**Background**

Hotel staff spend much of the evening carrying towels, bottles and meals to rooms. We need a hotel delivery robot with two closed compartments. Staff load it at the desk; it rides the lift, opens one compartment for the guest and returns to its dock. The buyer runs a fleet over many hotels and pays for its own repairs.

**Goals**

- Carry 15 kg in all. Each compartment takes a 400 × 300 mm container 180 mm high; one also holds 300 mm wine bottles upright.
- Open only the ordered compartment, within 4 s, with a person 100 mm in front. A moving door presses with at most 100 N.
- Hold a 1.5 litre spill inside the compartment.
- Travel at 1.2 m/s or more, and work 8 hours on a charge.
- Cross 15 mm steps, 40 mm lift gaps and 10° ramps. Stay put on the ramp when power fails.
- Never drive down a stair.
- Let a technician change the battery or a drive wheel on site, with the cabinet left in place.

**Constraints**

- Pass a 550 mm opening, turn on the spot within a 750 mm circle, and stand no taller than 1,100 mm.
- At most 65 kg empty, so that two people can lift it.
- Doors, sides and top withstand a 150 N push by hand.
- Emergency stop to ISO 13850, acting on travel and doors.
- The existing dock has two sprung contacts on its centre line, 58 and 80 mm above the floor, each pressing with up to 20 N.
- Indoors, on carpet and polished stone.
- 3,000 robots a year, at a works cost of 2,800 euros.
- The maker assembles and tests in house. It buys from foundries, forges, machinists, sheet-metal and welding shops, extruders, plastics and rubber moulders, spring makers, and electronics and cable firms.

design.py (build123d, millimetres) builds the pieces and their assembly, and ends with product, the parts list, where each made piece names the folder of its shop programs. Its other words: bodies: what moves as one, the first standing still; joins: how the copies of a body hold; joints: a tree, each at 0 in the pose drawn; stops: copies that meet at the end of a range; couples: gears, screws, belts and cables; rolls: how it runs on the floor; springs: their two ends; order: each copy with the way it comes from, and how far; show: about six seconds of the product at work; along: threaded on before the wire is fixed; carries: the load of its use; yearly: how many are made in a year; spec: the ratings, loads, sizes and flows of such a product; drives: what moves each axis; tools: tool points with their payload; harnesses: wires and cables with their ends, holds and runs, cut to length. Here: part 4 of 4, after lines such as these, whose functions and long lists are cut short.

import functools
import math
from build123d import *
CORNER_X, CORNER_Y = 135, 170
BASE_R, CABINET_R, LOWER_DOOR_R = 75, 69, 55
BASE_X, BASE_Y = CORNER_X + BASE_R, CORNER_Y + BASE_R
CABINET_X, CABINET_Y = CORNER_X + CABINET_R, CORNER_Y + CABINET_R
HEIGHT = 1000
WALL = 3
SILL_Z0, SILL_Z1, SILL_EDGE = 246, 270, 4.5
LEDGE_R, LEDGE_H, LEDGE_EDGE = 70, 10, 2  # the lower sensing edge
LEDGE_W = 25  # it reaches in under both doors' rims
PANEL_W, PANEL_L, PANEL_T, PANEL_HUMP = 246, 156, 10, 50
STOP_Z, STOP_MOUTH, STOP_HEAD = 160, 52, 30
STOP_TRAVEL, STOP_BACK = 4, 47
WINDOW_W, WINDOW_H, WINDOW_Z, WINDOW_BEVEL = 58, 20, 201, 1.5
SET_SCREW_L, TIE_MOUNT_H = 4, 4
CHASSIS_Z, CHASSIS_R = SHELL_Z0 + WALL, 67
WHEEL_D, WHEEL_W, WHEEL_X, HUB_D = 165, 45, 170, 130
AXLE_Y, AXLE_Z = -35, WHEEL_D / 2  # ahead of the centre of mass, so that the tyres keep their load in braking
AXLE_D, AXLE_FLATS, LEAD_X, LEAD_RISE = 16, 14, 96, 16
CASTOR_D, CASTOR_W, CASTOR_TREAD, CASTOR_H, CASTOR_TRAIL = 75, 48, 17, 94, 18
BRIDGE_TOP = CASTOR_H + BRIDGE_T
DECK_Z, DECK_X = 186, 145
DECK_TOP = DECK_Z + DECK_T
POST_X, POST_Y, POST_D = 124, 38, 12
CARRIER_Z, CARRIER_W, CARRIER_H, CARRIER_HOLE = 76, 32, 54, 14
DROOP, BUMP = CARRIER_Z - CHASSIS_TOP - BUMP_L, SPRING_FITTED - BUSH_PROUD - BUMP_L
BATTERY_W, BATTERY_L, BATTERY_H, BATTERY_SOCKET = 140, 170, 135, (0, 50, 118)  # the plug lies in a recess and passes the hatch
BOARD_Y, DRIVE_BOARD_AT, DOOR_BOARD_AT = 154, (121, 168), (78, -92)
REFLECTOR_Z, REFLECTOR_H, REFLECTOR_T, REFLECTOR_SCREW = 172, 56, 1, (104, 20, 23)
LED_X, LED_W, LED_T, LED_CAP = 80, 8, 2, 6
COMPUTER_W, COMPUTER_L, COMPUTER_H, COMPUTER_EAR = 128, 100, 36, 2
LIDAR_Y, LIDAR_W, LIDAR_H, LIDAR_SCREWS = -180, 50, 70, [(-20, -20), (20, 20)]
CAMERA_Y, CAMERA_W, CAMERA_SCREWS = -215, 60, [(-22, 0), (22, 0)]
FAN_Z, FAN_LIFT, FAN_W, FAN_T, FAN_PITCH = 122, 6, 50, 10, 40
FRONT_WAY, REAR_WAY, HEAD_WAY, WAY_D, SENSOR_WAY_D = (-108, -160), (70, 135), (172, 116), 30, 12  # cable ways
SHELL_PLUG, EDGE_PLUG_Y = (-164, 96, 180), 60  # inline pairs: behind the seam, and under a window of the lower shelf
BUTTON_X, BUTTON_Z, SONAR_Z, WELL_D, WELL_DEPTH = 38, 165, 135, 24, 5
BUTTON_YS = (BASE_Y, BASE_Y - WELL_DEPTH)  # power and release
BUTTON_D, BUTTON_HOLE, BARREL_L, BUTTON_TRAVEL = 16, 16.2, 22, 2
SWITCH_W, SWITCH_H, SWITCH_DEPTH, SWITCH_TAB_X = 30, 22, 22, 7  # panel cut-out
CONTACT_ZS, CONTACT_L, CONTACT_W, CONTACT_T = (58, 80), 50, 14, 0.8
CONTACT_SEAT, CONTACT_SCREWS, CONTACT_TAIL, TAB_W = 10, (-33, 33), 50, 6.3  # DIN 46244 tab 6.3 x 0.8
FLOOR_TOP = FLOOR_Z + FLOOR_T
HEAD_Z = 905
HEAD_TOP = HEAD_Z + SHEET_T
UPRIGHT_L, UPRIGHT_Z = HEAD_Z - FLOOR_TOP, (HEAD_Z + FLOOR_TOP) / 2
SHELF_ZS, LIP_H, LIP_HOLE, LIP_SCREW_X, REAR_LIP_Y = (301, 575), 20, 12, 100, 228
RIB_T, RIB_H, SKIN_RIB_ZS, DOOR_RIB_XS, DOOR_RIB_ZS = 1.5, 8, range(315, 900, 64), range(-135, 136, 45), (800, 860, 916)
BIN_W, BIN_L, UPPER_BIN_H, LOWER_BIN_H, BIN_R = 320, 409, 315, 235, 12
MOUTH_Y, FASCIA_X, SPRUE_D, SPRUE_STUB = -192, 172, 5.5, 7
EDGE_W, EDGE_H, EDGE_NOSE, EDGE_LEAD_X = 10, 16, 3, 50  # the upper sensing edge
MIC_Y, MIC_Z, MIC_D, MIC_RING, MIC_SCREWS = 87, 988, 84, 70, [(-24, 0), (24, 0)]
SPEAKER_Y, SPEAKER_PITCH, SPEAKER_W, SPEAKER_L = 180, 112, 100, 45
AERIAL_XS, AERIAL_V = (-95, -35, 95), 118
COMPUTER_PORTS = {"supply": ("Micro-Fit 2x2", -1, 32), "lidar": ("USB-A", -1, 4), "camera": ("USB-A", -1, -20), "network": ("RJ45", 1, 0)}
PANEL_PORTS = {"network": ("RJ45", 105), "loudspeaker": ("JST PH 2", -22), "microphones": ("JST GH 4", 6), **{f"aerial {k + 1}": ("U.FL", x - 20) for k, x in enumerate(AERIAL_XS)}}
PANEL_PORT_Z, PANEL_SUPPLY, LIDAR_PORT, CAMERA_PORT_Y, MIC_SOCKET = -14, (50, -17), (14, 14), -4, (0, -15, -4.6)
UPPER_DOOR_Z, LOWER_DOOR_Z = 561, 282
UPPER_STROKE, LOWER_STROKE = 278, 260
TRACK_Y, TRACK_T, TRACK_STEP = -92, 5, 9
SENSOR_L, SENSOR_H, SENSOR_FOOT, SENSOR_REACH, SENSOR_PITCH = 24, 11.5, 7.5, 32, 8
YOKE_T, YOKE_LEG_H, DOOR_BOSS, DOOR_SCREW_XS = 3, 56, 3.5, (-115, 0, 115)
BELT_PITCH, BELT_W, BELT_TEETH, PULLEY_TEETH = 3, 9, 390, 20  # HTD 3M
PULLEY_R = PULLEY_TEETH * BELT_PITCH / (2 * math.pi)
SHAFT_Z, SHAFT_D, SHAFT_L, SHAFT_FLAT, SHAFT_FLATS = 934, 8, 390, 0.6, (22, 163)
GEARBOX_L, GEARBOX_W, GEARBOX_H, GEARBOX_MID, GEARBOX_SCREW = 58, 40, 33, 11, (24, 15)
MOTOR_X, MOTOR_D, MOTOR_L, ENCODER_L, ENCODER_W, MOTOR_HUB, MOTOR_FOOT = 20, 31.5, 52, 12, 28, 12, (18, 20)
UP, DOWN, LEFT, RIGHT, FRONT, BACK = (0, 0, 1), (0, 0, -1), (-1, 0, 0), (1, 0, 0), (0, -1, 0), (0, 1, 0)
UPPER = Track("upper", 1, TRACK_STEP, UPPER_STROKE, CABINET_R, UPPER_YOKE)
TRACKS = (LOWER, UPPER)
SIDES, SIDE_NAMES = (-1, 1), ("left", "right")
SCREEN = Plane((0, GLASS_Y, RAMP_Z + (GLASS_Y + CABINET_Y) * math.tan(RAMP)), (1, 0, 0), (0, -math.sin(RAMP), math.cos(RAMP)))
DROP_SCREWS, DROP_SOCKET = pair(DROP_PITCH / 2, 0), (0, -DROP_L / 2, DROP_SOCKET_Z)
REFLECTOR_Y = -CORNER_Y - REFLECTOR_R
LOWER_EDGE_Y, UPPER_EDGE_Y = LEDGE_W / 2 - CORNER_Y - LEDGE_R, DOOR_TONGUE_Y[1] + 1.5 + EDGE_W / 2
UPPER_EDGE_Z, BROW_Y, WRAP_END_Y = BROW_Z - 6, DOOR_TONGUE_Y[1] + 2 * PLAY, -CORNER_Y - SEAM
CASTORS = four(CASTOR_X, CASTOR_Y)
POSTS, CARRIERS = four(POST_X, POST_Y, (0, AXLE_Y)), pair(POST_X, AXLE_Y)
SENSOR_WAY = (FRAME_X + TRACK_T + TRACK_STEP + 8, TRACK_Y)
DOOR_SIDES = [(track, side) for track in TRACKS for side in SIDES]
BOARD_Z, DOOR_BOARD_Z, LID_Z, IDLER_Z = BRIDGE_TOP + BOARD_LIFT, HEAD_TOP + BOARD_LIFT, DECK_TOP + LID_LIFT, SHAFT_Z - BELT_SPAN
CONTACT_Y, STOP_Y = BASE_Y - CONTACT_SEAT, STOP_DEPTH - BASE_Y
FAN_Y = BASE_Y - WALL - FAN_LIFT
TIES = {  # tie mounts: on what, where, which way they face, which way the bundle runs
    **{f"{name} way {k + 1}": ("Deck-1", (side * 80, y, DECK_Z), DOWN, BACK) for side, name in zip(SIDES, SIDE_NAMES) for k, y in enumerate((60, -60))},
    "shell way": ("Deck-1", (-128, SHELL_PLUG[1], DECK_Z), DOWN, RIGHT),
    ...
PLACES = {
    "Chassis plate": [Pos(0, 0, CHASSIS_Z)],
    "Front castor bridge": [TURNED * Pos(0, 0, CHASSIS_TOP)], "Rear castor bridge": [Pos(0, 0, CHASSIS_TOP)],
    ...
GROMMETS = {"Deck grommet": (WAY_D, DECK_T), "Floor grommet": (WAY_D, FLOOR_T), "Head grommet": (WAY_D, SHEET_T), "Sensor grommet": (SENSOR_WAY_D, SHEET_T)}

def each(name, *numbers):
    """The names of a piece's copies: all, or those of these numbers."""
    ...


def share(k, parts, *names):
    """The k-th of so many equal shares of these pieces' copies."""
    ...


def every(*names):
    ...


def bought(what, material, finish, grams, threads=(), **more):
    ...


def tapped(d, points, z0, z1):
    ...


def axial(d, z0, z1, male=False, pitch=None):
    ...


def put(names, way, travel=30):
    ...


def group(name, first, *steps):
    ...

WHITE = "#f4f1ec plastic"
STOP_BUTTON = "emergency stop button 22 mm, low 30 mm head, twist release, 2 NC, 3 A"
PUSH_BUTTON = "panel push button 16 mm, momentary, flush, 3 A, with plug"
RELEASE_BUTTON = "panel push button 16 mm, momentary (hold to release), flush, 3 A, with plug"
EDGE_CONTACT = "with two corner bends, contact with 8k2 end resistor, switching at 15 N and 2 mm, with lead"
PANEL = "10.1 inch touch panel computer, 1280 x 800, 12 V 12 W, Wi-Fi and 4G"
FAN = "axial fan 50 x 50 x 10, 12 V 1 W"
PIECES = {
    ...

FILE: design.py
    "Belt": bought(f"timing belt HTD 3M, 9 wide, {BELT_TEETH * BELT_PITCH} long, its ends meeting in the clamp", "rubber", "black rubber", 23, flexible=True),
    "Battery": bought("LiFePO4 battery pack 25.6 V 20 Ah, 40 A, with protection board (BMS) and thermistor", "cells in an ABS case", "#24508f plastic", 5000),
    "Navigation computer": bought("fanless navigation computer with inertial unit and CAN, 12 V 18 W", "aluminium", "dark grey paint", 620),
    "Lidar": bought("2D lidar 270 degrees, 10 m, 50 x 50 x 70, USB 5 V 3.6 W", "PC", "black plastic", 130, tapped(3, LIDAR_SCREWS, 0, 6)),
    "Depth camera": bought("stereo depth camera, 87 x 58 degrees, USB 5 V 2 W", "aluminium", "black paint", 55, tapped(3, CAMERA_SCREWS, 0, 6)),  # sees stairs from 0.4 to 2 m ahead
    "Drop sensor": bought("infrared drop sensor 5 V 0.1 W, 20 to 200 mm, beam 6 degrees, open-collector output", "ABS", "black plastic", 4),  # for turning, reversing and docking, to 0.3 m/s
    "Sonar": bought("ultrasonic range sensor M16 x 1, 5 V 0.1 W", "ABS", "black plastic", 8, axial(BUTTON_D, 0, -BARREL_L, True, 1)),
    "End sensor": bought("flat inductive proximity switch 8 x 24, 12 V NPN, 2.5 mm on any metal (factor 1)", "PBT", "#e8b923 plastic", 5),
    "Fan frame": bought(FAN, "PBT", "black plastic", 12), "Fan rotor": bought(FAN, "PBT", "black plastic", 7),
    "Stop button body": bought(STOP_BUTTON, "PA6", "grey plastic", 12, axial(22, 0, -13, True, 1.5)),
    "Stop button head": bought(STOP_BUTTON, "PA6", "#b3202a plastic", 8),
    "Stop button nut": bought(STOP_BUTTON, "PA6", "grey plastic", 3, axial(22, -WALL, -WALL - 6, False, 1.5)),
    "Stop button contacts": bought(STOP_BUTTON, "PA6", "grey plastic", 28),
    "Push button body": bought(PUSH_BUTTON, "stainless steel", "stainless steel", 14, axial(BUTTON_D, 0, -BARREL_L, True, 1)),
    "Push button cap": bought(PUSH_BUTTON, "stainless steel", "stainless steel", 3),
    "Release button body": bought(RELEASE_BUTTON, "stainless steel", "stainless steel", 14, axial(BUTTON_D, 0, -BARREL_L, True, 1)),
    "Release button cap": bought(RELEASE_BUTTON, "stainless steel", "stainless steel", 3),
    "Main switch": bought("snap-in rocker switch 30 x 22, guarded, 32 V DC 30 A, tabs 6.3", "PA6", "black plastic", 16),
    "Eye strip": bought("self-adhesive flexible COB LED strip, 8 wide, 135 long, ice blue, 12 V 0.8 W, with leads", "silicone", "white plastic", 3),
    "Lower sensing edge": bought(f"self-adhesive flat safety edge {LEDGE_W} x {LEDGE_H}, 450 long, {EDGE_CONTACT}", "TPE", WHITE, 75),
    "Upper sensing edge": bought(f"self-adhesive miniature safety edge {EDGE_W} x {EDGE_H}, 460 long, {EDGE_CONTACT}", "TPE", WHITE, 44),
    "Panel nut": bought("panel nut M16 x 1", "brass", "nickel", 3, axial(BUTTON_D, -WALL, -WALL - 3, False, 1)),
    "Touch panel": bought(PANEL, "glass and steel", "#16130f plastic", 520),
    "Display": bought(PANEL, "glass", "#a9e4f7 plastic", 150),  # the lit area; one glass covers it and the border
    "Microphone array": bought("six-microphone ring array, USB 5 V 1 W", "FR4", "black plastic", 28),
    "Loudspeaker": bought("boxed loudspeaker 100 x 45 x 21, 4 ohm 5 W", "ABS", "black plastic", 70),
    "Aerial": bought("self-adhesive foil aerial, Wi-Fi and 4G", "polyimide", "black plastic", 1.5),
    "Tie mount": bought("self-adhesive cable tie mount 13 x 13", "PA6", "white plastic", 0.4),
    **{name: bought(f"rubber grommet for a {hole} mm hole, {panel} mm panel", "rubber", "black rubber", round(hole ** 2 / 200, 1)) for name, (hole, panel) in GROMMETS.items()},
}

CASTOR_NAMES = [f"{side} {row} castor" for side in SIDE_NAMES for row in ("front", "rear")]
IDLER_NAMES = [f"{t.name} {side} idler" for t in TRACKS for side in SIDE_NAMES]
BUTTON_NAMES = ("power button", "release button")

BODIES = {
    "chassis": ["Chassis plate-1"],
    **{f"{side} carrier": share(k, 2, "Wheel carrier", "Ball bush", "Axle cap", "Cap screw", "Hub motor axle", "Hub motor stator", "Hub motor brake") for k, side in enumerate(SIDE_NAMES)},
    **{f"{side} wheel": share(k, 2, "Hub motor rotor", "Hub motor bearing", "Hub motor tyre") for k, side in enumerate(SIDE_NAMES)},
    **{f"{name} fork": share(k, 4, "Castor fork") for k, name in enumerate(CASTOR_NAMES)},
    **{f"{name} wheels": share(k, 4, "Castor wheels") for k, name in enumerate(CASTOR_NAMES)},
    **{f"{t.name} door": every(*(f"{t.name.title()} {piece}" for piece in ("door", "yoke", "carriage"))) + share(k, 2, "Door insert", "Door screw", "Carriage screw", "Belt clamp", "Clamp screw") for k, t in enumerate(TRACKS)},
    **{f"{t.name} shaft": share(k, 2, "Cross shaft", "Door motor output", "Drive pulley", "Set screw", "Shaft clip", "Bearing inner ring") for k, t in enumerate(TRACKS)},
    **{name: share(k, 4, "Idler wheel") for k, name in enumerate(IDLER_NAMES)},
    **{name: [cap] for name, cap in zip(BUTTON_NAMES, every("Push button cap", "Release button cap"))},
    "stop button": ["Stop button head-1"],
    "fan": ["Fan rotor-1"],
}


def joint(name, kind, at, axis, on="chassis", moves=None, **more):
    return {"name": name, "type": kind, "on": on, "moves": moves or name, "at": at, "axis": axis, **more}


JOINTS = [
    *[joint(f"{name} suspension", "slide", [side * POST_X, AXLE_Y, AXLE_Z], UP, moves=f"{name} carrier", range=[-DROOP, BUMP]) for side, name in zip(SIDES, SIDE_NAMES)],
    *[joint(f"{name} wheel", "hinge", [side * WHEEL_X, AXLE_Y, AXLE_Z], RIGHT, f"{name} carrier") for side, name in zip(SIDES, SIDE_NAMES)],
    *[joint(f"{name} swivel", "hinge", [x, y, CASTOR_H], UP, moves=f"{name} fork") for (x, y), name in zip(CASTORS, CASTOR_NAMES)],
    *[joint(f"{name} wheels", "hinge", [x, y + CASTOR_TRAIL, CASTOR_D / 2], RIGHT, f"{name} fork") for (x, y), name in zip(CASTORS, CASTOR_NAMES)],
    *[joint(f"{t.name} door", "slide", [0, t.rail_y, t.shut_z], [0, 0, -t.way], range=[0, t.stroke]) for t in TRACKS],
    *[joint(f"{t.name} shaft", "hinge", [0, t.shaft_y, SHAFT_Z], RIGHT) for t in TRACKS],
    *[joint(name, "hinge", [s * t.belt_x, t.shaft_y, IDLER_Z], RIGHT) for (t, s), name in zip(DOOR_SIDES, IDLER_NAMES)],
    *[joint(name, "slide", [side * BUTTON_X, y, BUTTON_Z], FRONT, range=[0, BUTTON_TRAVEL]) for side, y, name in zip(SIDES, BUTTON_YS, BUTTON_NAMES)],
    joint("stop button", "slide", [0, STOP_Y, STOP_Z], BACK, range=[0, STOP_TRAVEL]),
    joint("fan", "hinge", [0, FAN_Y, FAN_Z], FRONT),
]

JOINS = [
    *[[f"Ball bush-{k + 1}", f"Wheel carrier-{k // 2 + 1}", "press"] for k in range(4)],  # N7 seat with a shoulder and retaining compound
    *[[f"Bump stop-{k + 1}", f"Guide post-{k % 4 + 1}", "press"] for k in range(8)],
    *[[f"Bearing outer ring-{k + 1}", f"Bearing cheek-{k % 2 + 1}", "press"] for k in range(4)],  # N7 seat; flange and shaft clip hold it endwise
    *[[f"Shaft clip-{k + 1}", f"Cross shaft-{k // 2 + 1}", "snap"] for k in range(4)],
    *[[insert, f"{t.name.title()} door-1", "press"] for k, t in enumerate(TRACKS) for insert in share(k, 2, "Door insert")],  # knurled, and melted in
    *[[insert, "Top cover-1", "press"] for insert in each("Top insert")],  # knurled, and melted in
    *[[nut, f"Shelf-{k + 1}", "press"] for k in range(2) for nut in share(k, 3, "Lip press nut") + share(k, 2, "Shelf press nut")],
    *[[nut, "Head plate-1", "press"] for nut in share(2, 3, "Lip press nut") + every("Drive press nut", "Board press nut")],
    *[[lens, "Front shell-1", "glue"] for lens in every("Left eye lens", "Right eye lens", "Oval window")],
    *[[f"{name}-{k + 1}", f"{t.name.title()} liner-1", "glue"] for k, t in enumerate(TRACKS) for name in ("Lamp diffuser", "Threshold")],
    *[[strip, band, "glue"] for strip, band in zip(each("Eye strip"), each("Eye reflector"))],
    ["Lower sensing edge-1", "Sill-1", "glue"], ["Upper sensing edge-1", "Upper liner-1", "glue"],
    ["Main switch-1", "Service panel-1", "snap"],
    ["Screen gasket-1", "Top cover-1", "glue"], ["Touch panel-1", "Screen gasket-1", "glue"], ["Battery pad-1", "Battery-1", "glue"],  # by the foam's own adhesive
    ["Display-1", "Touch panel-1", "glue"],  # bonded by the panel's maker
    *[[aerial, "Top cover-1", "glue"] for aerial in each("Aerial")],
    *[[mount, tie[0], "glue"] for mount, tie in zip(each("Tie mount"), TIES.values())],
    *[[grommet, plate, "snap"] for name, plate in zip(GROMMETS, ("Deck-1", "Floor plate-1", "Head plate-1", "Head plate-1")) for grommet in each(name)],  # squeezed in, and held by their lips
]


def mount(name):
    return f"Tie mount-{list(TIES).index(name) + 1}"


def stick(*hosts):
    """Puts the tie mounts that stick to these copies."""
    return [put(mount(name), tie[2], 15) for name, tie in TIES.items() if tie[0] in hosts]


def bridge_steps(k):
    corners = (k, k + 2)
    both = lambda *names: [copy for corner in corners for copy in share(corner, 4, *names)]
    return [group(f"bridge {k + 1}", every("Front castor bridge", "Rear castor bridge")[k],
                  put(both("Deck pillar"), UP), put(both("Pillar screw"), DOWN),
                  put(share(k, 3, "Drop sensor"), UP), put(share(k, 3, "Drop sensor screw"), UP), *([] if k else [put(each("Shell standoff"), DOWN)]),
                  put(both("Castor mount", "Castor fork", "Castor wheels"), DOWN, 60),
                  *[{"put": both("Castor screw")[2 * j:2 * j + 2] + both("Castor screw")[2 * j + 4:2 * j + 6], "path": [[0, 0, -10], [side * 15, 0, 0], [0, 0, -CASTOR_H]]}
                    for j, side in enumerate(SIDES)]),  # they go in straight, with the fork swivelled aside
            put(f"@bridge {k + 1}", UP, 80)]


def wheel_steps(k):
    own = lambda *names: share(k, 2, *names)
    return [group(f"{SIDE_NAMES[k]} wheel unit", f"Wheel carrier-{k + 1}",
                  put(own("Ball bush"), UP, 60), put(own("Hub motor axle", "Hub motor stator", "Hub motor brake", "Hub motor rotor", "Hub motor bearing", "Hub motor tyre"), DOWN, 100),
                  put(own("Axle cap"), DOWN, 80), put(own("Cap screw"), DOWN, 90)),
            put(f"@{SIDE_NAMES[k]} wheel unit", UP, 200)]


def upright_steps(k):
    out = (SIDES[k], 0, 0)
    both = lambda *names: share(k, 4, *names) + share(k + 2, 4, *names)
    covered = [share(k, 4, "Rail screw")[0], share(k + 2, 4, "Rail screw")[-1]]
    sensors = [put(each("End sensor"), out), put(each("End sensor screw"), out)] if k else []
    return [group(f"{SIDE_NAMES[k]} upright", f"Front upright-{k + 1}",
                  put(share(k, 2, "Lower rail", "Lower carriage", "Upper rail", "Upper carriage"), out), put([s for s in both("Rail screw") if s not in covered], out),
                  {**put(covered, out), "aside": {f"{t.name.title()} carriage-{k + 1}": [0, 0, -t.way * 60] for t in TRACKS}}, put(both("Door buffer"), out), *sensors,
                  put(both("Idler nut"), DOWN, 140), put(both("Idler sleeve", "Idler wheel"), out), put(both("Idler screw"), out)),
            put(f"@{SIDE_NAMES[k]} upright", UP, 40)]


def lip_nut_steps(k):
    return [put(share(2 * k + j, 6, "Lip press nut"), way) for j, way in enumerate((BACK, FRONT))]


def shelf_steps(k):
    return [group(f"shelf {k + 1}", f"Shelf-{k + 1}", *lip_nut_steps(k), *[put(share(2 * k + j, 4, "Shelf press nut"), (-side, 0, 0)) for j, side in enumerate(SIDES)]),
            put(f"@shelf {k + 1}", UP, UPRIGHT_L), *[put(share(2 * k + j, 4, "Shelf front screw", "Shelf rear screw"), (side, 0, 0), 50) for j, side in enumerate(SIDES)]]


def door_drive_steps(k):
    own, name, way = lambda *names: share(k, 2, *names), f"{TRACKS[k].name} door drive", TRACKS[k].way
    return [group(name, f"Motor bracket-{k + 1}", put(own("Door motor", "Door motor output"), (way, 0, 0)), put(own("Motor screw"), (-way, 0, 0))),
            put(f"@{name}", UP, 50), put(own("Bracket screw"), UP, 60), put(own("Cross shaft"), RIGHT, SHAFT_L + 10), put(own("Shaft clip"), UP),
            put(own("Drive pulley")[0], LEFT, 40), put(own("Drive pulley")[1], RIGHT, 40), put(own("Set screw"), UP)]


def liner_steps(k):
    name = f"{TRACKS[k].name.title()} liner"
    return [group(name, f"{name}-1", put(f"Lamp diffuser-{k + 1}", BACK), put(f"Light board-{k + 1}", BACK), put(share(k, 2, "Light screw"), BACK),
                  put(f"Threshold-{k + 1}", FRONT), *([put("Upper sensing edge-1", DOWN)] if k else []), *stick(f"{name}-1")),
            put(f"@{name}", FRONT, BIN_L + 80)]


def door_steps(k):
    own, name = lambda *names: share(k, 2, *names), TRACKS[k].name.title()
    return [group(f"{name} door", f"{name} door-1", put(own("Door insert"), BACK), put(f"{name} yoke-1", BACK, 80), put(own("Door screw"), BACK)),
            put(f"@{name} door", FRONT, 230), put(own("Carriage screw")[:4], LEFT), put(own("Carriage screw")[4:], RIGHT),
            *[step for j, side in enumerate(SIDES) for step in (
                {"put": [own("Belt clamp")[j]], "path": [[0, 0, -TRACKS[k].way * 60], *([] if k else [[side * 10, 0, 0], [0, 32, 0]]), [side * 40, 0, 0]]},
                put(share(2 * k + j, 4, "Clamp screw"), (side, 0, 0)))],
            {"put": own("Belt"), "in_place": "threaded"}]  # its ends go into the clamp before that is tightened; the idler then slides down to tension it


ORDER = [
    {"put": ["Chassis plate-1"]}, put(share(2, 3, "Drop sensor"), UP), put(share(2, 3, "Drop sensor screw"), UP), *stick("Chassis plate-1"),
    *bridge_steps(0), *bridge_steps(1), put(each("Bridge screw"), DOWN),
    put(each("Guide post"), UP, 160), put(share(0, 2, "Post washer"), DOWN), put(each("Post screw"), DOWN), put(share(0, 2, "Bump stop"), UP, 160),
    *wheel_steps(0), *wheel_steps(1), put(each("Suspension spring"), UP, 60), put(share(1, 2, "Bump stop"), UP),
    put("Navigation computer-1", UP, 100), put(each("Computer screw"), UP, 100), *stick("Navigation computer-1", "Front castor bridge-1", "Rear castor bridge-1"),
    put(each("Board standoff")[:12], UP, 100), put(every("Power board", "Drive board"), UP, 100), put(each("Board screw")[:12], UP, 100),
    group("deck", "Deck-1", put(each("Deck grommet"), UP), put(each("Cabinet riser"), UP), put(share(0, 2, "Riser screw"), DOWN),
          put(every("Lidar", "Depth camera"), UP, 60), put(each("Sensor screw"), DOWN), put(each("Lid standoff"), UP, 60), *stick("Deck-1")),
    put("@deck", UP), put(share(1, 2, "Post washer"), UP, 80), put(each("Deck screw"), UP, 80),  # a fixture presses the deck down on the springs, along pilot rods in the posts
    group("service panel", "Service panel-1", put(every("Push button body", "Push button cap", "Release button body", "Release button cap", "Sonar", "Main switch"), BACK, 40), put(each("Panel nut"), FRONT, 40),
          put(every("Charging strip", "Fan frame", "Fan rotor"), FRONT, 40), put(every("Strip screw", "Fan screw"), FRONT, 40)),
    put("@service panel", BACK, 50), put(each("Service panel screw"), UP, 160),
    group("battery", "Battery tray-1", put("Battery-1", UP), put("Battery pad-1", UP), put("Battery strap-1", UP, 150), put(each("Strap screw"), UP, 150)),
    put("@battery", DOWN, 180), put(each("Tray screw"), DOWN),
    put("Base lid-1", UP, 50), put(each("Lid screw"), UP, 50), put("Cable duct-1", UP, 70),
    group("cabinet frame", "Floor plate-1", put("Floor grommet-1", UP), *stick("Floor plate-1"), put("Sill-1", UP), put(each("Sill screw"), DOWN), put("Lower sensing edge-1", UP),
          *upright_steps(0), *upright_steps(1), put(every("Rear upright", "Left jamb", "Right jamb"), UP, 40), put(share(0, 2, "Front upright screw", "Rear upright screw", "Jamb screw"), DOWN), *stick("Rear upright-2")),
    put("@cabinet frame", UP), put(share(1, 2, "Riser screw"), UP, 60),
    *shelf_steps(0), *shelf_steps(1),
    group("head plate", "Head plate-1", *lip_nut_steps(2), put(every("Drive press nut", "Board press nut"), DOWN)),
    put("@head plate", UP), put(share(1, 2, "Front upright screw", "Rear upright screw", "Jamb screw"), UP, 40), put(every("Head grommet", "Sensor grommet"), UP), *stick("Head plate-1"),
    put(each("Bearing cheek"), UP), put(each("Cheek screw"), UP, 50),
    *[put(share(k, 4, "Bearing outer ring", "Bearing inner ring"), (side, 0, 0), 50) for k, (_, side) in enumerate(DOOR_SIDES)],
    *door_drive_steps(0), *door_drive_steps(1),
    put(each("Board standoff")[12:], UP, 60), put("Door board-1", UP, 50), put(each("Board screw")[12:], UP, 50),
    put("Loudspeaker-1", UP, 50), put(each("Loudspeaker screw"), UP, 50),
    *liner_steps(0), *liner_steps(1), put(every("Threshold screw", "Liner screw"), FRONT, 70),
    *door_steps(0), *door_steps(1),
    group("top", "Top cover-1", put(each("Top insert"), DOWN, 50), put(each("Top standoff"), DOWN, 50), put("Screen gasket-1", tuple(SCREEN.z_dir)),
          put(every("Touch panel", "Display"), tuple(SCREEN.z_dir), 40), put(every("Microphone array", "Aerial"), DOWN, 90), put(each("Microphone screw"), DOWN, 90)),
    put("@top", UP, 60), *[{"put": each("Top screw")[k::2], "path": [[0, 0, -20], [side * 40, 0, 0]]} for k, side in enumerate(SIDES)],
    put(every("Left side skin", "Right side skin"), BACK, 420), put(each("Side skin screw"), BACK, 90),
    put("Rear skin-1", BACK, 80), put(each("Rear skin screw"), BACK),
    *[group(f"{name} eye", f"Eye reflector-{k + 1}", put(f"Eye strip-{k + 1}", FRONT, 70)) for k, name in enumerate(SIDE_NAMES)],
    group("front shell", "Front shell-1", put(every("Left eye lens", "Right eye lens", "Oval window"), BACK, 250), *[put(f"@{name} eye", BACK, 240) for name in SIDE_NAMES], put(each("Reflector screw"), BACK, 240),
          put(every("Stop button body", "Stop button head"), FRONT, 50), put("Stop button nut-1", BACK, 220), put("Stop button contacts-1", BACK, 220), *stick("Front shell-1")),
    put("@front shell", FRONT, 250), put(share(0, 2, "Shell screw"), DOWN),
    put("Rear shell-1", BACK, 250), put(share(1, 2, "Shell screw"), DOWN),
]


# ---------------------------------------------------------------- wiring

PACK_VOLTS, WHEEL_AMPS, BRAKE_AMPS = 25.6, 6, 0.3
SOCKETS = {  # the nets of the boards' sockets, from pin 1 on
    "pack": ["GND", "PACK"],
    "charge": ["DOCK", "GND"],
    "drive": ["GND", "VM"],
    "bus": ["+12V", "GND", "CANH", "CANL"],
    "phases": ["U", "V", "W"],
    "hall": ["+5V", "GND", "HALL_U", "HALL_V", "HALL_W", "ENC_A", "ENC_B", "NTC"],
    "front": ["+12V_BASE", "GND", "CANH", "CANL", "+12V", "STOP1", "+12V", "STOP2", "+12V", "EYES", "+12V", "EYES", "+5V", "GND", "DROP_L", "+5V", "GND", "DROP_R", "+5V", "GND", "DROP_M"],
    "rear": ["KEY_FEED", "KEY", "RELEASE_FEED", "RELEASE", "+5V", "GND", "TRIG_L", "ECHO_L", "+5V", "GND", "TRIG_R", "ECHO_R", "+5V", "GND", "DROP_RL", "+5V", "GND", "DROP_RR",
             "+5V", "GND", "DROP_RM"],
    "brake": ["BRAKE_FEED", "BRAKE"],
    "fan": ["+12V", "FAN"],
    "trunk": ["VMD", "GND", "VLOGIC", "ON", "CANH", "CANL"],
    **{f"edge {k}": [f"EDGE{k}", "GND"] for k in (1, 2)},
    **{f"door motor {k}": [f"M{k}A", f"M{k}B", "+5V", "GND", f"ENC{k}A", f"ENC{k}B"] for k in (1, 2)},
    "end sensors": [net for k in range(1, 5) for net in ("+12V", "GND", f"END{k}")],
    "lamps": ["+12V", "LAMP1", "+12V", "LAMP2"],
    "panel": ["+12V_PANEL", "GND", "TO_PANEL", "FROM_PANEL"],
    "light": ["+12V", "LIGHT"],
}
COLOURS = ("white", "green", "yellow", "blue", "orange", "violet", "grey", "brown")


def plug(board, number, **more):
    return {"board": board, "ref": f"J{number}", **more}


def socket(copy, by, at, out, row, **more):
    return {"on": copy, "by": by, "at": at, "out": out, "row": row, **more}


def inline(by, at, out, row, mates, **more):
    return {"by": by, "at": at, "out": out, "row": row, "mates": mates, **more}


def on_screen(x, v, w):
    return tuple(round(c, 1) for c in SCREEN.from_local_coords((x, v, w)))


def computer_socket(name):
    by, side, y = COMPUTER_PORTS[name]
    return socket("Navigation computer-1", by, (side * COMPUTER_W / 2, y - BOARD_Y, BRIDGE_TOP + COMPUTER_H / 2), (side, 0, 0), BACK)


def drop_socket(k):
    own = Plane(PLACES["Drop sensor"][k] * Pos(DROP_SOCKET))
    return socket(f"Drop sensor-{k + 1}", "JST PH 3", tuple(own.origin), tuple(-own.y_dir), tuple(own.x_dir), keyed="label")


def panel_socket(name, row=RIGHT, **more):
    by, x = PANEL_PORTS[name]
    return socket("Touch panel-1", by, on_screen(x, PANEL_L / 2, PANEL_PORT_Z), tuple(SCREEN.y_dir), row, **more)


def ties(bundle, *names):
    """Cable ties round a bundle of that diameter."""
    return {name: {"tie": mount(name), "at": tuple(Vector(TIES[name][1]) + Vector(TIES[name][2]) * (TIE_MOUNT_H + bundle / 2)), "along": TIES[name][3]} for name in names}


def wires(nets, start, end, size, amps, first=1, count=None, onto=1):
    """From pin first of the start to the end's pins from onto on."""
    colour = lambda net, k: "black" if net == "GND" else "red" if net.startswith(("+", "VM", "VL", "PACK", "DOCK")) else COLOURS[k % len(COLOURS)]
    return [[net, f"{start}.{first + k}", f"{end}.{onto + k}", f"{size} {colour(net, first + k)}", amps] for k, net in enumerate(nets[first - 1:][:count])]


def lead(name, after, start, end, way, cover=None, **conductors):
    """A harness of one run, from a to b."""
    via = ["a", *way, "b"]
    return {"name": name, "after": after, "ends": {"a": start, "b": end}, "runs": [{"via": via, "cover": cover} if cover else via], **conductors}


def wheel_harnesses(k):
    side, name, drive = SIDES[k], SIDE_NAMES[k], f"Drive board-{k + 1}"
    hold = f"{name} motor"
    return [
        lead(f"{name.title()} drive supply", POWER, plug(POWER, 2 + k, keyed="male"), plug(drive, 1, keyed="female"), [120, (side * 92, 176, 158)],
             wires=wires(["GND", f"VM{name[0].upper()}>VM"], "a", "b", "AWG16 silicone", WHEEL_AMPS)),
        lead(f"{name.title()} drive bus", POWER, plug(POWER, 4 + k, keyed="label"), plug(drive, 4, keyed="label"), [120, (side * 100, 160, 140)], "twisted", wires=wires(SOCKETS["bus"], "a", "b", "AWG26", 0.15)),
        {"name": f"{name.title()} motor leads", "after": "@deck",
         "ends": {"motor": socket(f"Hub motor axle-{k + 1}", "lead", (side * LEAD_X, AXLE_Y, AXLE_Z + LEAD_RISE), UP, BACK, pitch=0.8), "phases": plug(drive, 2), "hall": plug(drive, 3),
                  "brake": plug(POWER, 11 + k, keyed="label")},
         "holds": ties(7.5, hold),
         "runs": [{"via": ["motor", 140, (side * LEAD_X, AXLE_Y + 16, 158), hold], "cover": "braid"}, [hold, 115, "phases"], {"via": [hold, (130, 140)[k], "hall"], "cover": "twisted"},
                  {"via": [hold, 120, (side * 84, 104, 152), "brake"], "cover": "twisted"}],
         "wires": [*wires(SOCKETS["phases"], "phases", "motor", "AWG16 silicone", 8), *wires(SOCKETS["hall"], "hall", "motor", "AWG28 flex", 0.05, onto=4),
                   *wires(SOCKETS["brake"], "brake", "motor", "AWG26 flex", BRAKE_AMPS, onto=12)]},
    ]


POWER, DOOR = "Power board-1", "Door board-1"
BARREL_Y, SENSOR_RUN = BASE_Y - BARREL_L, (UPPER.seat_x + 1.8, TRACK_Y + 1)
FRONT_NETS, REAR_NETS, LAMP_NETS = SOCKETS["front"], SOCKETS["rear"], [net + ">LIGHT" * net.startswith("LAMP") for net in SOCKETS["lamps"]]
SHELL_NETS, EDGE_PLUG = FRONT_NETS[4:12], (EDGE_LEAD_X, EDGE_PLUG_Y, FLOOR_TOP + 6)
ENCODERS = [(t.way * (MOTOR_X + (GEARBOX_H - ENCODER_W) / 2), t.shaft_y + GEARBOX_MID + GEARBOX_L / 2 + MOTOR_L + ENCODER_L / 2, SHAFT_Z) for t in TRACKS]
SENSOR_LEADS = [((t.seat_x + SENSOR_FOOT / 2, t.sensor_y, z + end * SENSOR_L / 2), (0, 0, end)) for t in TRACKS for z, end in zip(t.sensor_zs, SIDES)]
TAPES = {f"tape {k + 1}": {"by": "tape", "on": "Front upright-2", "at": (*SENSOR_RUN, z), "along": UP} for k, z in enumerate((400, 505, 610, 715, 820, 880))}

# Rails
#   PACK        25.6 V, 20 A fuse   battery, through the main switch, to the power board (Battery lead); charged at 4 A from the strips through a 5 A fuse and diodes (Charging lead)
#   VM          25.6 V, 16 A        behind two 35 A relays in series, whose coils run through the stop button's two NC contacts (Front loom, Shell loom); each is tested alone at every start
#   VML, VMR    10 A fuse each      drive boards (drive supplies)
#   VMD         3 A fuse            door board's H-bridges (Trunk)
#   BRAKE_FEED  2 A fuse            wheel brakes, behind the first relay (motor leads)
#   RELEASE     2 A fuse            only while the release button is held (Rear loom): it lifts the brakes, and lets the doors open during a stop; the wheels' drives stay off
#   VLOGIC      25.6 V, 3 A fuse    the 12 V, 3 A converters on the power board and on the door board (Trunk); it stays on at a stop
#   +12V        1.5 A fuse          lights, sensors, fan, relays and gate drivers, in base and head; the touch panel has a 2 A fuse, the computer the converter's own limit
#   +5V, +3V3   0.2 A               linear regulators on each board
# Loads and inputs
#   hub motors, 8 A a phase, 16 A peak: an 80 V MOSFET bridge on each drive board, which also reads Hall sensors and encoder (motor leads)
#   their spring-applied brakes, 0.3 A each: a MOSFET on the power board; they close when parked, at a stop and when power is lost, and the controller can close them against the release button
#   door motors, 0.7 A, limited to 0.8 A, with encoders: a DRV8871 each on the door board (Lower motor lead, Head loom); their worms need no brake
#   two sensing edges, of which the lower reverses either door on its way down (edge leads, Trunk), four end sensors (End sensor loom), two lamps (Head loom), touch panel (Panel lead): door board
#   computer, front drop sensors (Front loom), stop button, eyes (Shell loom), buttons, sonars, rear drop sensors (Rear loom), fan (Fan lead): power board
#   lidar and depth camera: the computer's USB; microphones, loudspeaker and aerials: the touch panel, which has Ethernet to the computer (Trunk)
# CANH and CANL are a twisted pair wherever they run; they are listed as single wires
HARNESSES = [
    {"name": "Battery lead", "after": POWER,
     "ends": {"board": plug(POWER, 1), "pack": socket("Battery-1", "XT60", (*BATTERY_SOCKET[:2], CHASSIS_Z + BATTERY_SOCKET[2]), BACK, LEFT),
              **{name: socket("Main switch-1", "spade 6.3", (side * SWITCH_TAB_X, BASE_Y - SWITCH_DEPTH - 2, BUTTON_Z), FRONT, UP) for side, name in zip(SIDES, ("out", "in"))}},
     "holds": {"fork": {"at": (18, 148, 170), "along": BACK}},
     "runs": [["pack", 160, (14, 96, 146), (-8, 114, 140), (-24, 98, 160), (-4, 92, 176), (18, 112, 174), "fork"],  # a loop, so that the pack is plugged under its hatch
              ["fork", 70, "in"], ["fork", 60, (14, 168, 160), "board"], ["out", 105, (-14, 180, 172), (-20, 152, 166), "board"]],
     "wires": [["GND", "pack.1", "board.1", "AWG12 silicone black", 15], ["CELLS", "pack.2", "in.1", "AWG12 silicone red", 15], ["PACK", "out.1", "board.2", "AWG12 silicone red", 15]]},
    *wheel_harnesses(0), *wheel_harnesses(1),
    {"name": "Front loom", "after": "@deck",
     "ends": {"board": plug(POWER, 7), "computer": computer_socket("supply"), "shell": inline("JST SM 8", SHELL_PLUG, RIGHT, BACK, "Shell loom.plug"),
              **{f"drop {k + 1}": drop_socket(sensor) for k, sensor in enumerate((0, 1, 4))}},
     "holds": {**ties(5.4, "left way 1", "left way 2"), **ties(3, "drop"), **ties(2, "left wing", "right wing", "front edge", "front end"), **ties(3.6, "computer 1", "computer 2"),
               **ties(5.4, "shell way"), "fork": {"at": (-80, -88, 174), "along": BACK}},
     "runs": [{"via": ["board", 105, (-60, 106, 164), "left way 1", 121, "left way 2", 29, "fork"], "cover": "braid"},
              {"via": ["board", 130, (-66, 116, 172), "shell way", 25, "shell"], "cover": "braid"},
              ["fork", 95, (-98, -118, 140), "computer"], ["fork", 75, "computer 1", 40, "computer 2"],
              ["computer 2", 112, (-78, -198, 138), (-108, -188, 114), "left wing", 55, "drop 1"], ["computer 2", 95, (-35, -211, 132), "drop", 145, (74, -222, 118), (104, -190, 109), "right wing", 55, "drop 2"],
              ["drop", 52, (38, -220, 118), "front edge", 72, (44, -214, 64), "front end", 36, "drop 3"]],
     "wires": [*wires(FRONT_NETS, "board", "computer", "AWG20", 2, 1, 2), *wires(FRONT_NETS, "board", "computer", "AWG26", 0.05, 3, 2, 3), *wires(FRONT_NETS, "board", "shell", "AWG24", 0.12, 5, 8),
               *[wire for k in range(3) for wire in wires(FRONT_NETS, "board", f"drop {k + 1}", "AWG26", 0.02, 13 + 3 * k, 3)]]},
    {"name": "Shell loom", "after": mount("flank 3"),
     "ends": {"plug": inline("JST SM 8", SHELL_PLUG, LEFT, BACK, "Front loom.shell", after="@front shell"),
              "stop": socket("Stop button contacts-1", "ferrule", (0, STOP_Y + STOP_BACK, STOP_Z), BACK, RIGHT, pitch=7),
              **{f"eye {k + 1}": socket(f"Eye strip-{k + 1}", "lead", (side * (LED_X - LED_CAP), REFLECTOR_Y - LED_CAP / 2, REFLECTOR_Z), (-side, 0, 0), UP, pitch=4) for k, side in enumerate(SIDES)}},
     "holds": ties(5.4, "chin 1", "chin 2", "flank 1", "flank 2", "flank 3"),
     "runs": [["stop", 150, (18, -146, 158), (36, -175, 150), (48, -222, 132), "chin 1"], ["eye 2", 76, (54, -234, 155), "chin 1"], ["eye 1", 105, (-54, -234, 155), (-78, -234, 128), "chin 2"],
              {"via": ["chin 1", 141, "chin 2", 135, (-178, -215, 122), "flank 1", 105, "flank 2", 91, "flank 3", 135, (-198, 70, 188), "plug"], "cover": "braid"}],
     "wires": wires(SHELL_NETS, "plug", "stop", "AWG24", 0.12, 1, 4) + [wire for k in range(2) for wire in wires(SHELL_NETS, "plug", f"eye {k + 1}", "AWG24", 0.07, 5 + 2 * k, 2)]},
    {"name": "Rear loom", "after": "@deck",
     "ends": {"board": plug(POWER, 8), **{f"drop {k + 1}": drop_socket(sensor) for k, sensor in enumerate((2, 3, 5))},
              **{f"button {k + 1}": socket(body, "JST PH 2", (SIDES[k] * BUTTON_X, BUTTON_YS[k] - BARREL_L, BUTTON_Z), FRONT, RIGHT, keyed="label") for k, body in enumerate(every("Push button body", "Release button body"))},
              **{f"sonar {k + 1}": socket(f"Sonar-{k + 1}", "JST PH 4", (side * BUTTON_X, BARREL_Y, SONAR_Z), FRONT, RIGHT, keyed="label") for k, side in enumerate(SIDES)}},
     "holds": {**ties(2, "left corner", "right corner", "rear edge", "rear end"), "fork": {"at": (4, 195, 136), "along": UP}},
     "runs": [{"via": ["board", 16, "fork"], "cover": "tape"}, ["fork", 84, (22, 200, 138), (38, 218, 116), "rear edge", 72, (44, 214, 64), "rear end", 36, "drop 3"],
              *[run for k, side in enumerate(SIDES) for run in (["fork", 90, (side * 26, 190, 160), f"button {k + 1}"], ["fork", 80, (side * 24, 196, 149), f"sonar {k + 1}"],
                                                                ["fork", 130, (side * 56, 188, 166), f"{SIDE_NAMES[k]} corner", 125, (side * 148, 194, 170), (side * 167, 184, 128), f"drop {k + 1}"])]],
     "wires": [*[wire for k, amps in enumerate((0.01, 1.4)) for wire in wires(REAR_NETS, "board", f"button {k + 1}", "AWG24", amps, 1 + 2 * k, 2)],
               *[wire for k in range(2) for wire in wires(REAR_NETS, "board", f"sonar {k + 1}", "AWG26", 0.02, 5 + 4 * k, 4)],
               *[wire for k in range(3) for wire in wires(REAR_NETS, "board", f"drop {k + 1}", "AWG26", 0.02, 13 + 3 * k, 3)]]},
    {"name": "Charging lead", "after": POWER,
     "ends": {"board": plug(POWER, 9), **{f"strip {k + 1}": socket(f"Charging strip-{k + 1}", "spade 6.3", (7 - CONTACT_TAIL, CONTACT_Y - CONTACT_T / 2, z), LEFT, UP) for k, z in enumerate(CONTACT_ZS)}},
     "holds": {"fork": {"at": (-82, 232, 104), "along": UP}},
     "runs": [["board", 105, (-66, 192, 144), (-87, 206, 140), "fork"], ["fork", 75, (-82, 234, 68), "strip 1"], ["fork", 40, "strip 2"]],
     "wires": [["DOCK", "board.1", "strip 2.1", "AWG18 silicone red", 4], ["GND", "board.2", "strip 1.1", "AWG18 silicone black", 4]]},
    lead("Fan lead", "@service panel", plug(POWER, 10, keyed="label"), socket("Fan frame-1", "lead", (-FAN_W / 2, FAN_Y - FAN_T / 2, FAN_Z - 12), LEFT, UP, pitch=1.2), [85, (-24, 204, 128), (-36, 222, 114)], "twisted",
         wires=wires(SOCKETS["fan"], "a", "b", "AWG26", 0.1)),
    lead("Lidar cable", "@deck", socket("Lidar-1", "USB-C", (-LIDAR_W / 2, LIDAR_Y + LIDAR_PORT[0], DECK_TOP + LIDAR_PORT[1]), LEFT, BACK),
         computer_socket("lidar"), [40, "lidar", 122, (-110, -157, 184), (-113, -152, 138)], holds=ties(3.2, "lidar"),
         cables=[{"kind": "USB cable", "d": 3.2, "from": "a", "to": "b", "amps": 0.7}]),
    lead("Camera cable", "@deck", socket("Depth camera-1", "USB-C", (-CAMERA_W / 2, CAMERA_Y + CAMERA_PORT_Y, WINDOW_Z), LEFT, BACK),
         computer_socket("camera"), [75, "camera", 117, (-106, -164, 184), (-113, -170, 138)], holds=ties(3.2, "camera"),
         cables=[{"kind": "USB cable", "d": 3.2, "from": "a", "to": "b", "amps": 0.4}]),

    {"name": "Trunk", "after": DOOR,
     "ends": {"base": plug(POWER, 6), "door": plug(DOOR, 1), "computer": computer_socket("network"), "panel": panel_socket("network"),
              "edge": inline("JST SM 2", EDGE_PLUG, BACK, LEFT, "Lower edge lead.b")},
     "holds": {**ties(3.8, "right way 1", "right way 2"), **ties(7, "floor", "post 1", "post 2", "post 3", "post 4", "post 5"), **ties(4.2, "head"),
               "low fork": {"at": (*REAR_WAY, DECK_TOP + 10), "along": UP}, "high fork": {"at": (*HEAD_WAY, HEAD_TOP + 10), "along": UP}},
     "runs": [["edge", 110, (66, 104, 256), "floor"], ["computer", 140, (108, -130, 134), (84, -90, 172), "right way 2", 121, "right way 1", 110, (74, 118, 162), "low fork"], {"via": ["base", 87, "low fork"], "cover": "twisted"},
              {"via": ["low fork", 115, (68, 135, 250), (90, 135, 268), "floor", 120, (166, 133, 266), "post 1", 130, "post 2", 130, "post 3", 130, "post 4", 130, "post 5", 70, "high fork"], "cover": "braid"},
              {"via": ["high fork", 120, (156, 85, 936), "head", 120, (122, -36, 952), "door"], "cover": "twisted"}, ["high fork", 205, (150, 125, 958), (108, 85, 976), "panel"]],  # a loop, so that the top lifts off
     "wires": wires(SOCKETS["trunk"], "base", "door", "AWG20", 2, 1, 3) + wires(SOCKETS["trunk"], "base", "door", "AWG26", 0.05, 4, 3, 4) + wires(SOCKETS["edge 1"], "edge", "door", "AWG26", 0.01, onto=7),
     "cables": [{"kind": "Cat6", "d": 3.8, "from": "computer", "to": "panel", "amps": 0.05}]},
    lead("Lower edge lead", "Lower sensing edge-1", socket("Lower sensing edge-1", "lead", (EDGE_LEAD_X, LOWER_EDGE_Y, SILL_Z1), DOWN, RIGHT, pitch=1.2),
         inline("JST SM 2", EDGE_PLUG, FRONT, LEFT, "Trunk.edge", fitted_in_place=True), [110, (EDGE_LEAD_X, -208, 256), "sill 1", 146, "sill 2", 29], "twisted", holds=ties(2, "sill 1", "sill 2"),
         wires=wires(SOCKETS["edge 1"], "a", "b", "AWG26", 0.01)),
    lead("Upper edge lead", "@Upper liner", socket("Upper sensing edge-1", "lead", (EDGE_LEAD_X, UPPER_EDGE_Y + EDGE_W / 2, UPPER_EDGE_Z), BACK, RIGHT, pitch=1.2),
         plug(DOOR, 7), [80, (EDGE_LEAD_X, -186, UPPER_EDGE_Z), "brow", 65, (38, -124, 934)], "twisted", holds=ties(2, "brow"), wires=wires(SOCKETS["edge 2"], "a", "b", "AWG26", 0.01)),
    {"name": "End sensor loom", "after": DOOR,
     "ends": {"board": plug(DOOR, 4, fitted_in_place=True), **{f"sensor {k + 1}": socket(f"End sensor-{k + 1}", "lead", at, out, BACK, pitch=1) for k, (at, out) in enumerate(SENSOR_LEADS)}},
     "holds": TAPES,
     "runs": [["sensor 1", 75, (180, -114, 378), "tape 1"], ["sensor 3", 75, (184, -70, 372), "tape 1"], ["sensor 2", 90, (182, -112, 782), "tape 5"], ["sensor 4", 80, "tape 5"],
              {"via": ["tape 1", 105, "tape 2", 105, "tape 3", 105, "tape 4", 105, "tape 5", 60, "tape 6", 150, (*SENSOR_WAY, HEAD_Z), (184, TRACK_Y, 945), (156, TRACK_Y, 957), "board"], "cover": "sleeve"}],
     "wires": [wire for k in range(4) for wire in wires(SOCKETS["end sensors"], "board", f"sensor {k + 1}", "AWG28", 0.01, 1 + 3 * k, 3)]},
    lead("Lower motor lead", DOOR, plug(DOOR, 2, keyed="label"), socket("Door motor-1", "JST PH 6", ENCODERS[0], RIGHT, UP, keyed="label"), [80, (12, -76, 944)], "sleeve",
         wires=wires(SOCKETS["door motor 1"], "a", "b", "AWG26", 0.7)),
    {"name": "Head loom", "after": "@Upper liner",
     "ends": {"drive": plug(DOOR, 3), "switch": plug(DOOR, 5), "motor": socket("Door motor-2", "JST PH 6", ENCODERS[1], LEFT, UP),
              **{f"lamp {k + 1}": plug(f"Light board-{k + 1}", 1) for k in range(2)}},
     "holds": {**ties(3.8, "shaft", "encoder"), **ties(2.4, "window", "lamps", "liner")},
     "runs": [["drive", 50, (66, -48, 932), "shaft"], ["switch", 45, (75, -48, 932), "shaft"], {"via": ["shaft", 149, (66, 66, 913), "encoder", 55, (6, 80, 924), "motor"], "cover": "sleeve"}, {"via": ["shaft", 128, "window", 126, "lamps"], "cover": "twisted"},
              ["lamps", 125, (62, 224, 905), (15, 229, 882), "lamp 2"], ["lamps", 335, (68, 226, 900), "liner", 140, (45, 228, 555), "lamp 1"]],
     "wires": wires(SOCKETS["door motor 2"], "drive", "motor", "AWG26", 0.7) + [wire for k in range(2) for wire in wires(LAMP_NETS, "switch", f"lamp {k + 1}", "AWG26", 0.07, 1 + 2 * k, 2)]},
    lead("Panel lead", DOOR, plug(DOOR, 6), socket("Touch panel-1", "JST XH 4", on_screen(PANEL_SUPPLY[0], PANEL_L / 2 - PANEL_HUMP, PANEL_SUPPLY[1]), tuple(-SCREEN.y_dir), LEFT), [125, (85, -100, 948), (55, -100, 956)], "sleeve",
         wires=wires(SOCKETS["panel"], "a", "b", "AWG24", 1)),
    lead("Loudspeaker lead", "Loudspeaker-1", socket("Loudspeaker-1", "lead", (-30, SPEAKER_Y - SPEAKER_L / 2, HEAD_TOP + 12), FRONT, RIGHT, pitch=1.5), panel_socket("loudspeaker"), [80, "loudspeaker", 150, (-26, 40, 925)], "twisted", holds=ties(2.6, "loudspeaker"),
         wires=wires(["SPK_P", "SPK_N"], "a", "b", "AWG24", 1)),
    lead("Microphone lead", "Microphone array-1", socket("Microphone array-1", "JST GH 4", (0, MIC_Y + MIC_SOCKET[1], MIC_Z + MIC_SOCKET[2]), FRONT, RIGHT), panel_socket("microphones"), [90], "twisted",
         wires=wires(["+5V_USB", "USB_DM", "USB_DP", "GND"], "a", "b", "AWG28", 0.2)),
    *[lead(f"Aerial lead {k + 1}", "Aerial-1", socket(f"Aerial-{k + 1}", "lead", on_screen(x, AERIAL_V, -WALL - 1), (0, -0.8, -0.6), RIGHT),
           panel_socket(f"aerial {k + 1}", tuple(SCREEN.z_dir), exit=RIGHT), [55], cables=[{"kind": "coax", "d": 1.1, "from": "a", "to": "b", "amps": 0.05}]) for k, x in enumerate(AERIAL_XS)],
]

DEGREES_A_MM = math.degrees(1 / PULLEY_R)
PAYLOAD_KG, HAND = 15, 150

product = {
    "name": "Hotel delivery robot",
    "yearly": 3000,
    "pieces": PIECES,
    "bodies": BODIES,
    "joins": JOINS,
    "joints": JOINTS,
    "stops": [{"joint": f"{name} suspension", "at": at, "between": between} for k, name in enumerate(SIDE_NAMES)
              for at, between in ((-DROOP, [f"Wheel carrier-{k + 1}", f"Bump stop-{2 * k + 1}"]), (BUMP, [f"Ball bush-{2 * k + 1}", f"Bump stop-{2 * k + 5}"]))],
    "springs": [{"copy": f"Suspension spring-{k + 1}", "from": ["chassis", [x, y, DECK_Z]], "to": [f"{SIDE_NAMES[k // 2]} carrier", [x, y, CARRIER_Z + CARRIER_H]]} for k, (x, y) in enumerate(POSTS)],
    "couples": [
        *[{"follows": f"{t.name} shaft", "drive": f"{t.name} door", "ratio": DEGREES_A_MM, "between": [f"Drive pulley-{2 * k + 1}", f"Belt clamp-{2 * k + 1}"], "belt": f"Belt-{2 * k + 1}"}
          for k, t in enumerate(TRACKS)],  # it is the shaft that drives the door, by a belt and clamp on each side
        *[{"follows": name, "drive": f"{TRACKS[k // 2].name} shaft", "between": [f"Idler wheel-{k + 1}", f"Drive pulley-{k + 1}"], "belt": f"Belt-{k + 1}"} for k, name in enumerate(IDLER_NAMES)],
    ],
    "drives": [
        *[{"joint": f"{name} wheel", "by": share(k, 2, "Hub motor stator", "Hub motor rotor"), "rated": 6, "peak": 12, "speed": 1044, "brake": True}
          for k, name in enumerate(SIDE_NAMES)],
        *[{"joint": f"{t.name} door", "by": share(k, 2, "Door motor", "Door motor output"), "rated": 62, "peak": 68, "speed": 100, "brake": True}
          for k, t in enumerate(TRACKS)],  # the current limit sets the peak; the brake is a worm that locks itself
    ],
    "rolls": {"along": FRONT, "wheels": [[f"{name} wheel", f"Hub motor tyre-{k + 1}"] for k, name in enumerate(SIDE_NAMES)] + [[f"{name} wheels", f"Castor wheels-{k + 1}"] for k, name in enumerate(CASTOR_NAMES)]},
    "tools": [{"on": f"{t.name.title()} liner-1", "at": [0, MOUTH_Y + BIN_L / 2, z + WALL], "payload_kg": PAYLOAD_KG / 2} for t, z in zip(TRACKS, SHELF_ZS)],
    "carries": [{"on": every("Lower liner", "Upper liner"), "newtons": 10 * PAYLOAD_KG}],
    "order": ORDER,
    "harnesses": HARNESSES,
    "show": [
        {"light": True, "seconds": 0.3},
        {"move": {"roll": 500}, "seconds": 1.1},
        {"move": {"upper door": UPPER_STROKE}, "seconds": 1.3},
        {"move": {"upper door": 0}, "seconds": 1},
        {"move": {"lower door": LOWER_STROKE}, "seconds": 1.3},
        {"move": {"lower door": 0}, "seconds": 1},
        {"move": {"roll": 0}, "seconds": 1},
    ],
    "spec": {"size": [2 * BASE_X, 2 * BASE_Y, HEIGHT], "grams": 53000, "volts": PACK_VOLTS, "watts": 60, "run_hours": 8,  # watts: the mean over a day's work
             "loads": [{"on": "Top cover-1", "newtons": HAND, "way": DOWN, "at": [0, MIC_Y, HEIGHT]},
                       {"on": "Lower door-1", "newtons": HAND, "way": BACK, "at": [0, -CORNER_Y - LOWER_DOOR_R, LOWER_DOOR_Z + WALL]},
                       *[{"on": f"{t.name.title()} door-1", "newtons": HAND, "way": BACK, "at": [0, t.boss_y - DOOR_BOSS - WALL, t.yoke_top]} for t in TRACKS],
                       {"on": "Upper door-1", "newtons": HAND, "way": BACK, "at": [0, -CABINET_Y, DOOR_RIB_ZS[1]]},
                       {"on": "Right side skin-1", "newtons": HAND, "way": LEFT, "at": [CABINET_X, 0, UPRIGHT_Z]},
                       {"on": "Charging strip-1", "newtons": 20, "way": FRONT, "at": [0, BASE_Y, CONTACT_ZS[0]]}]},
}
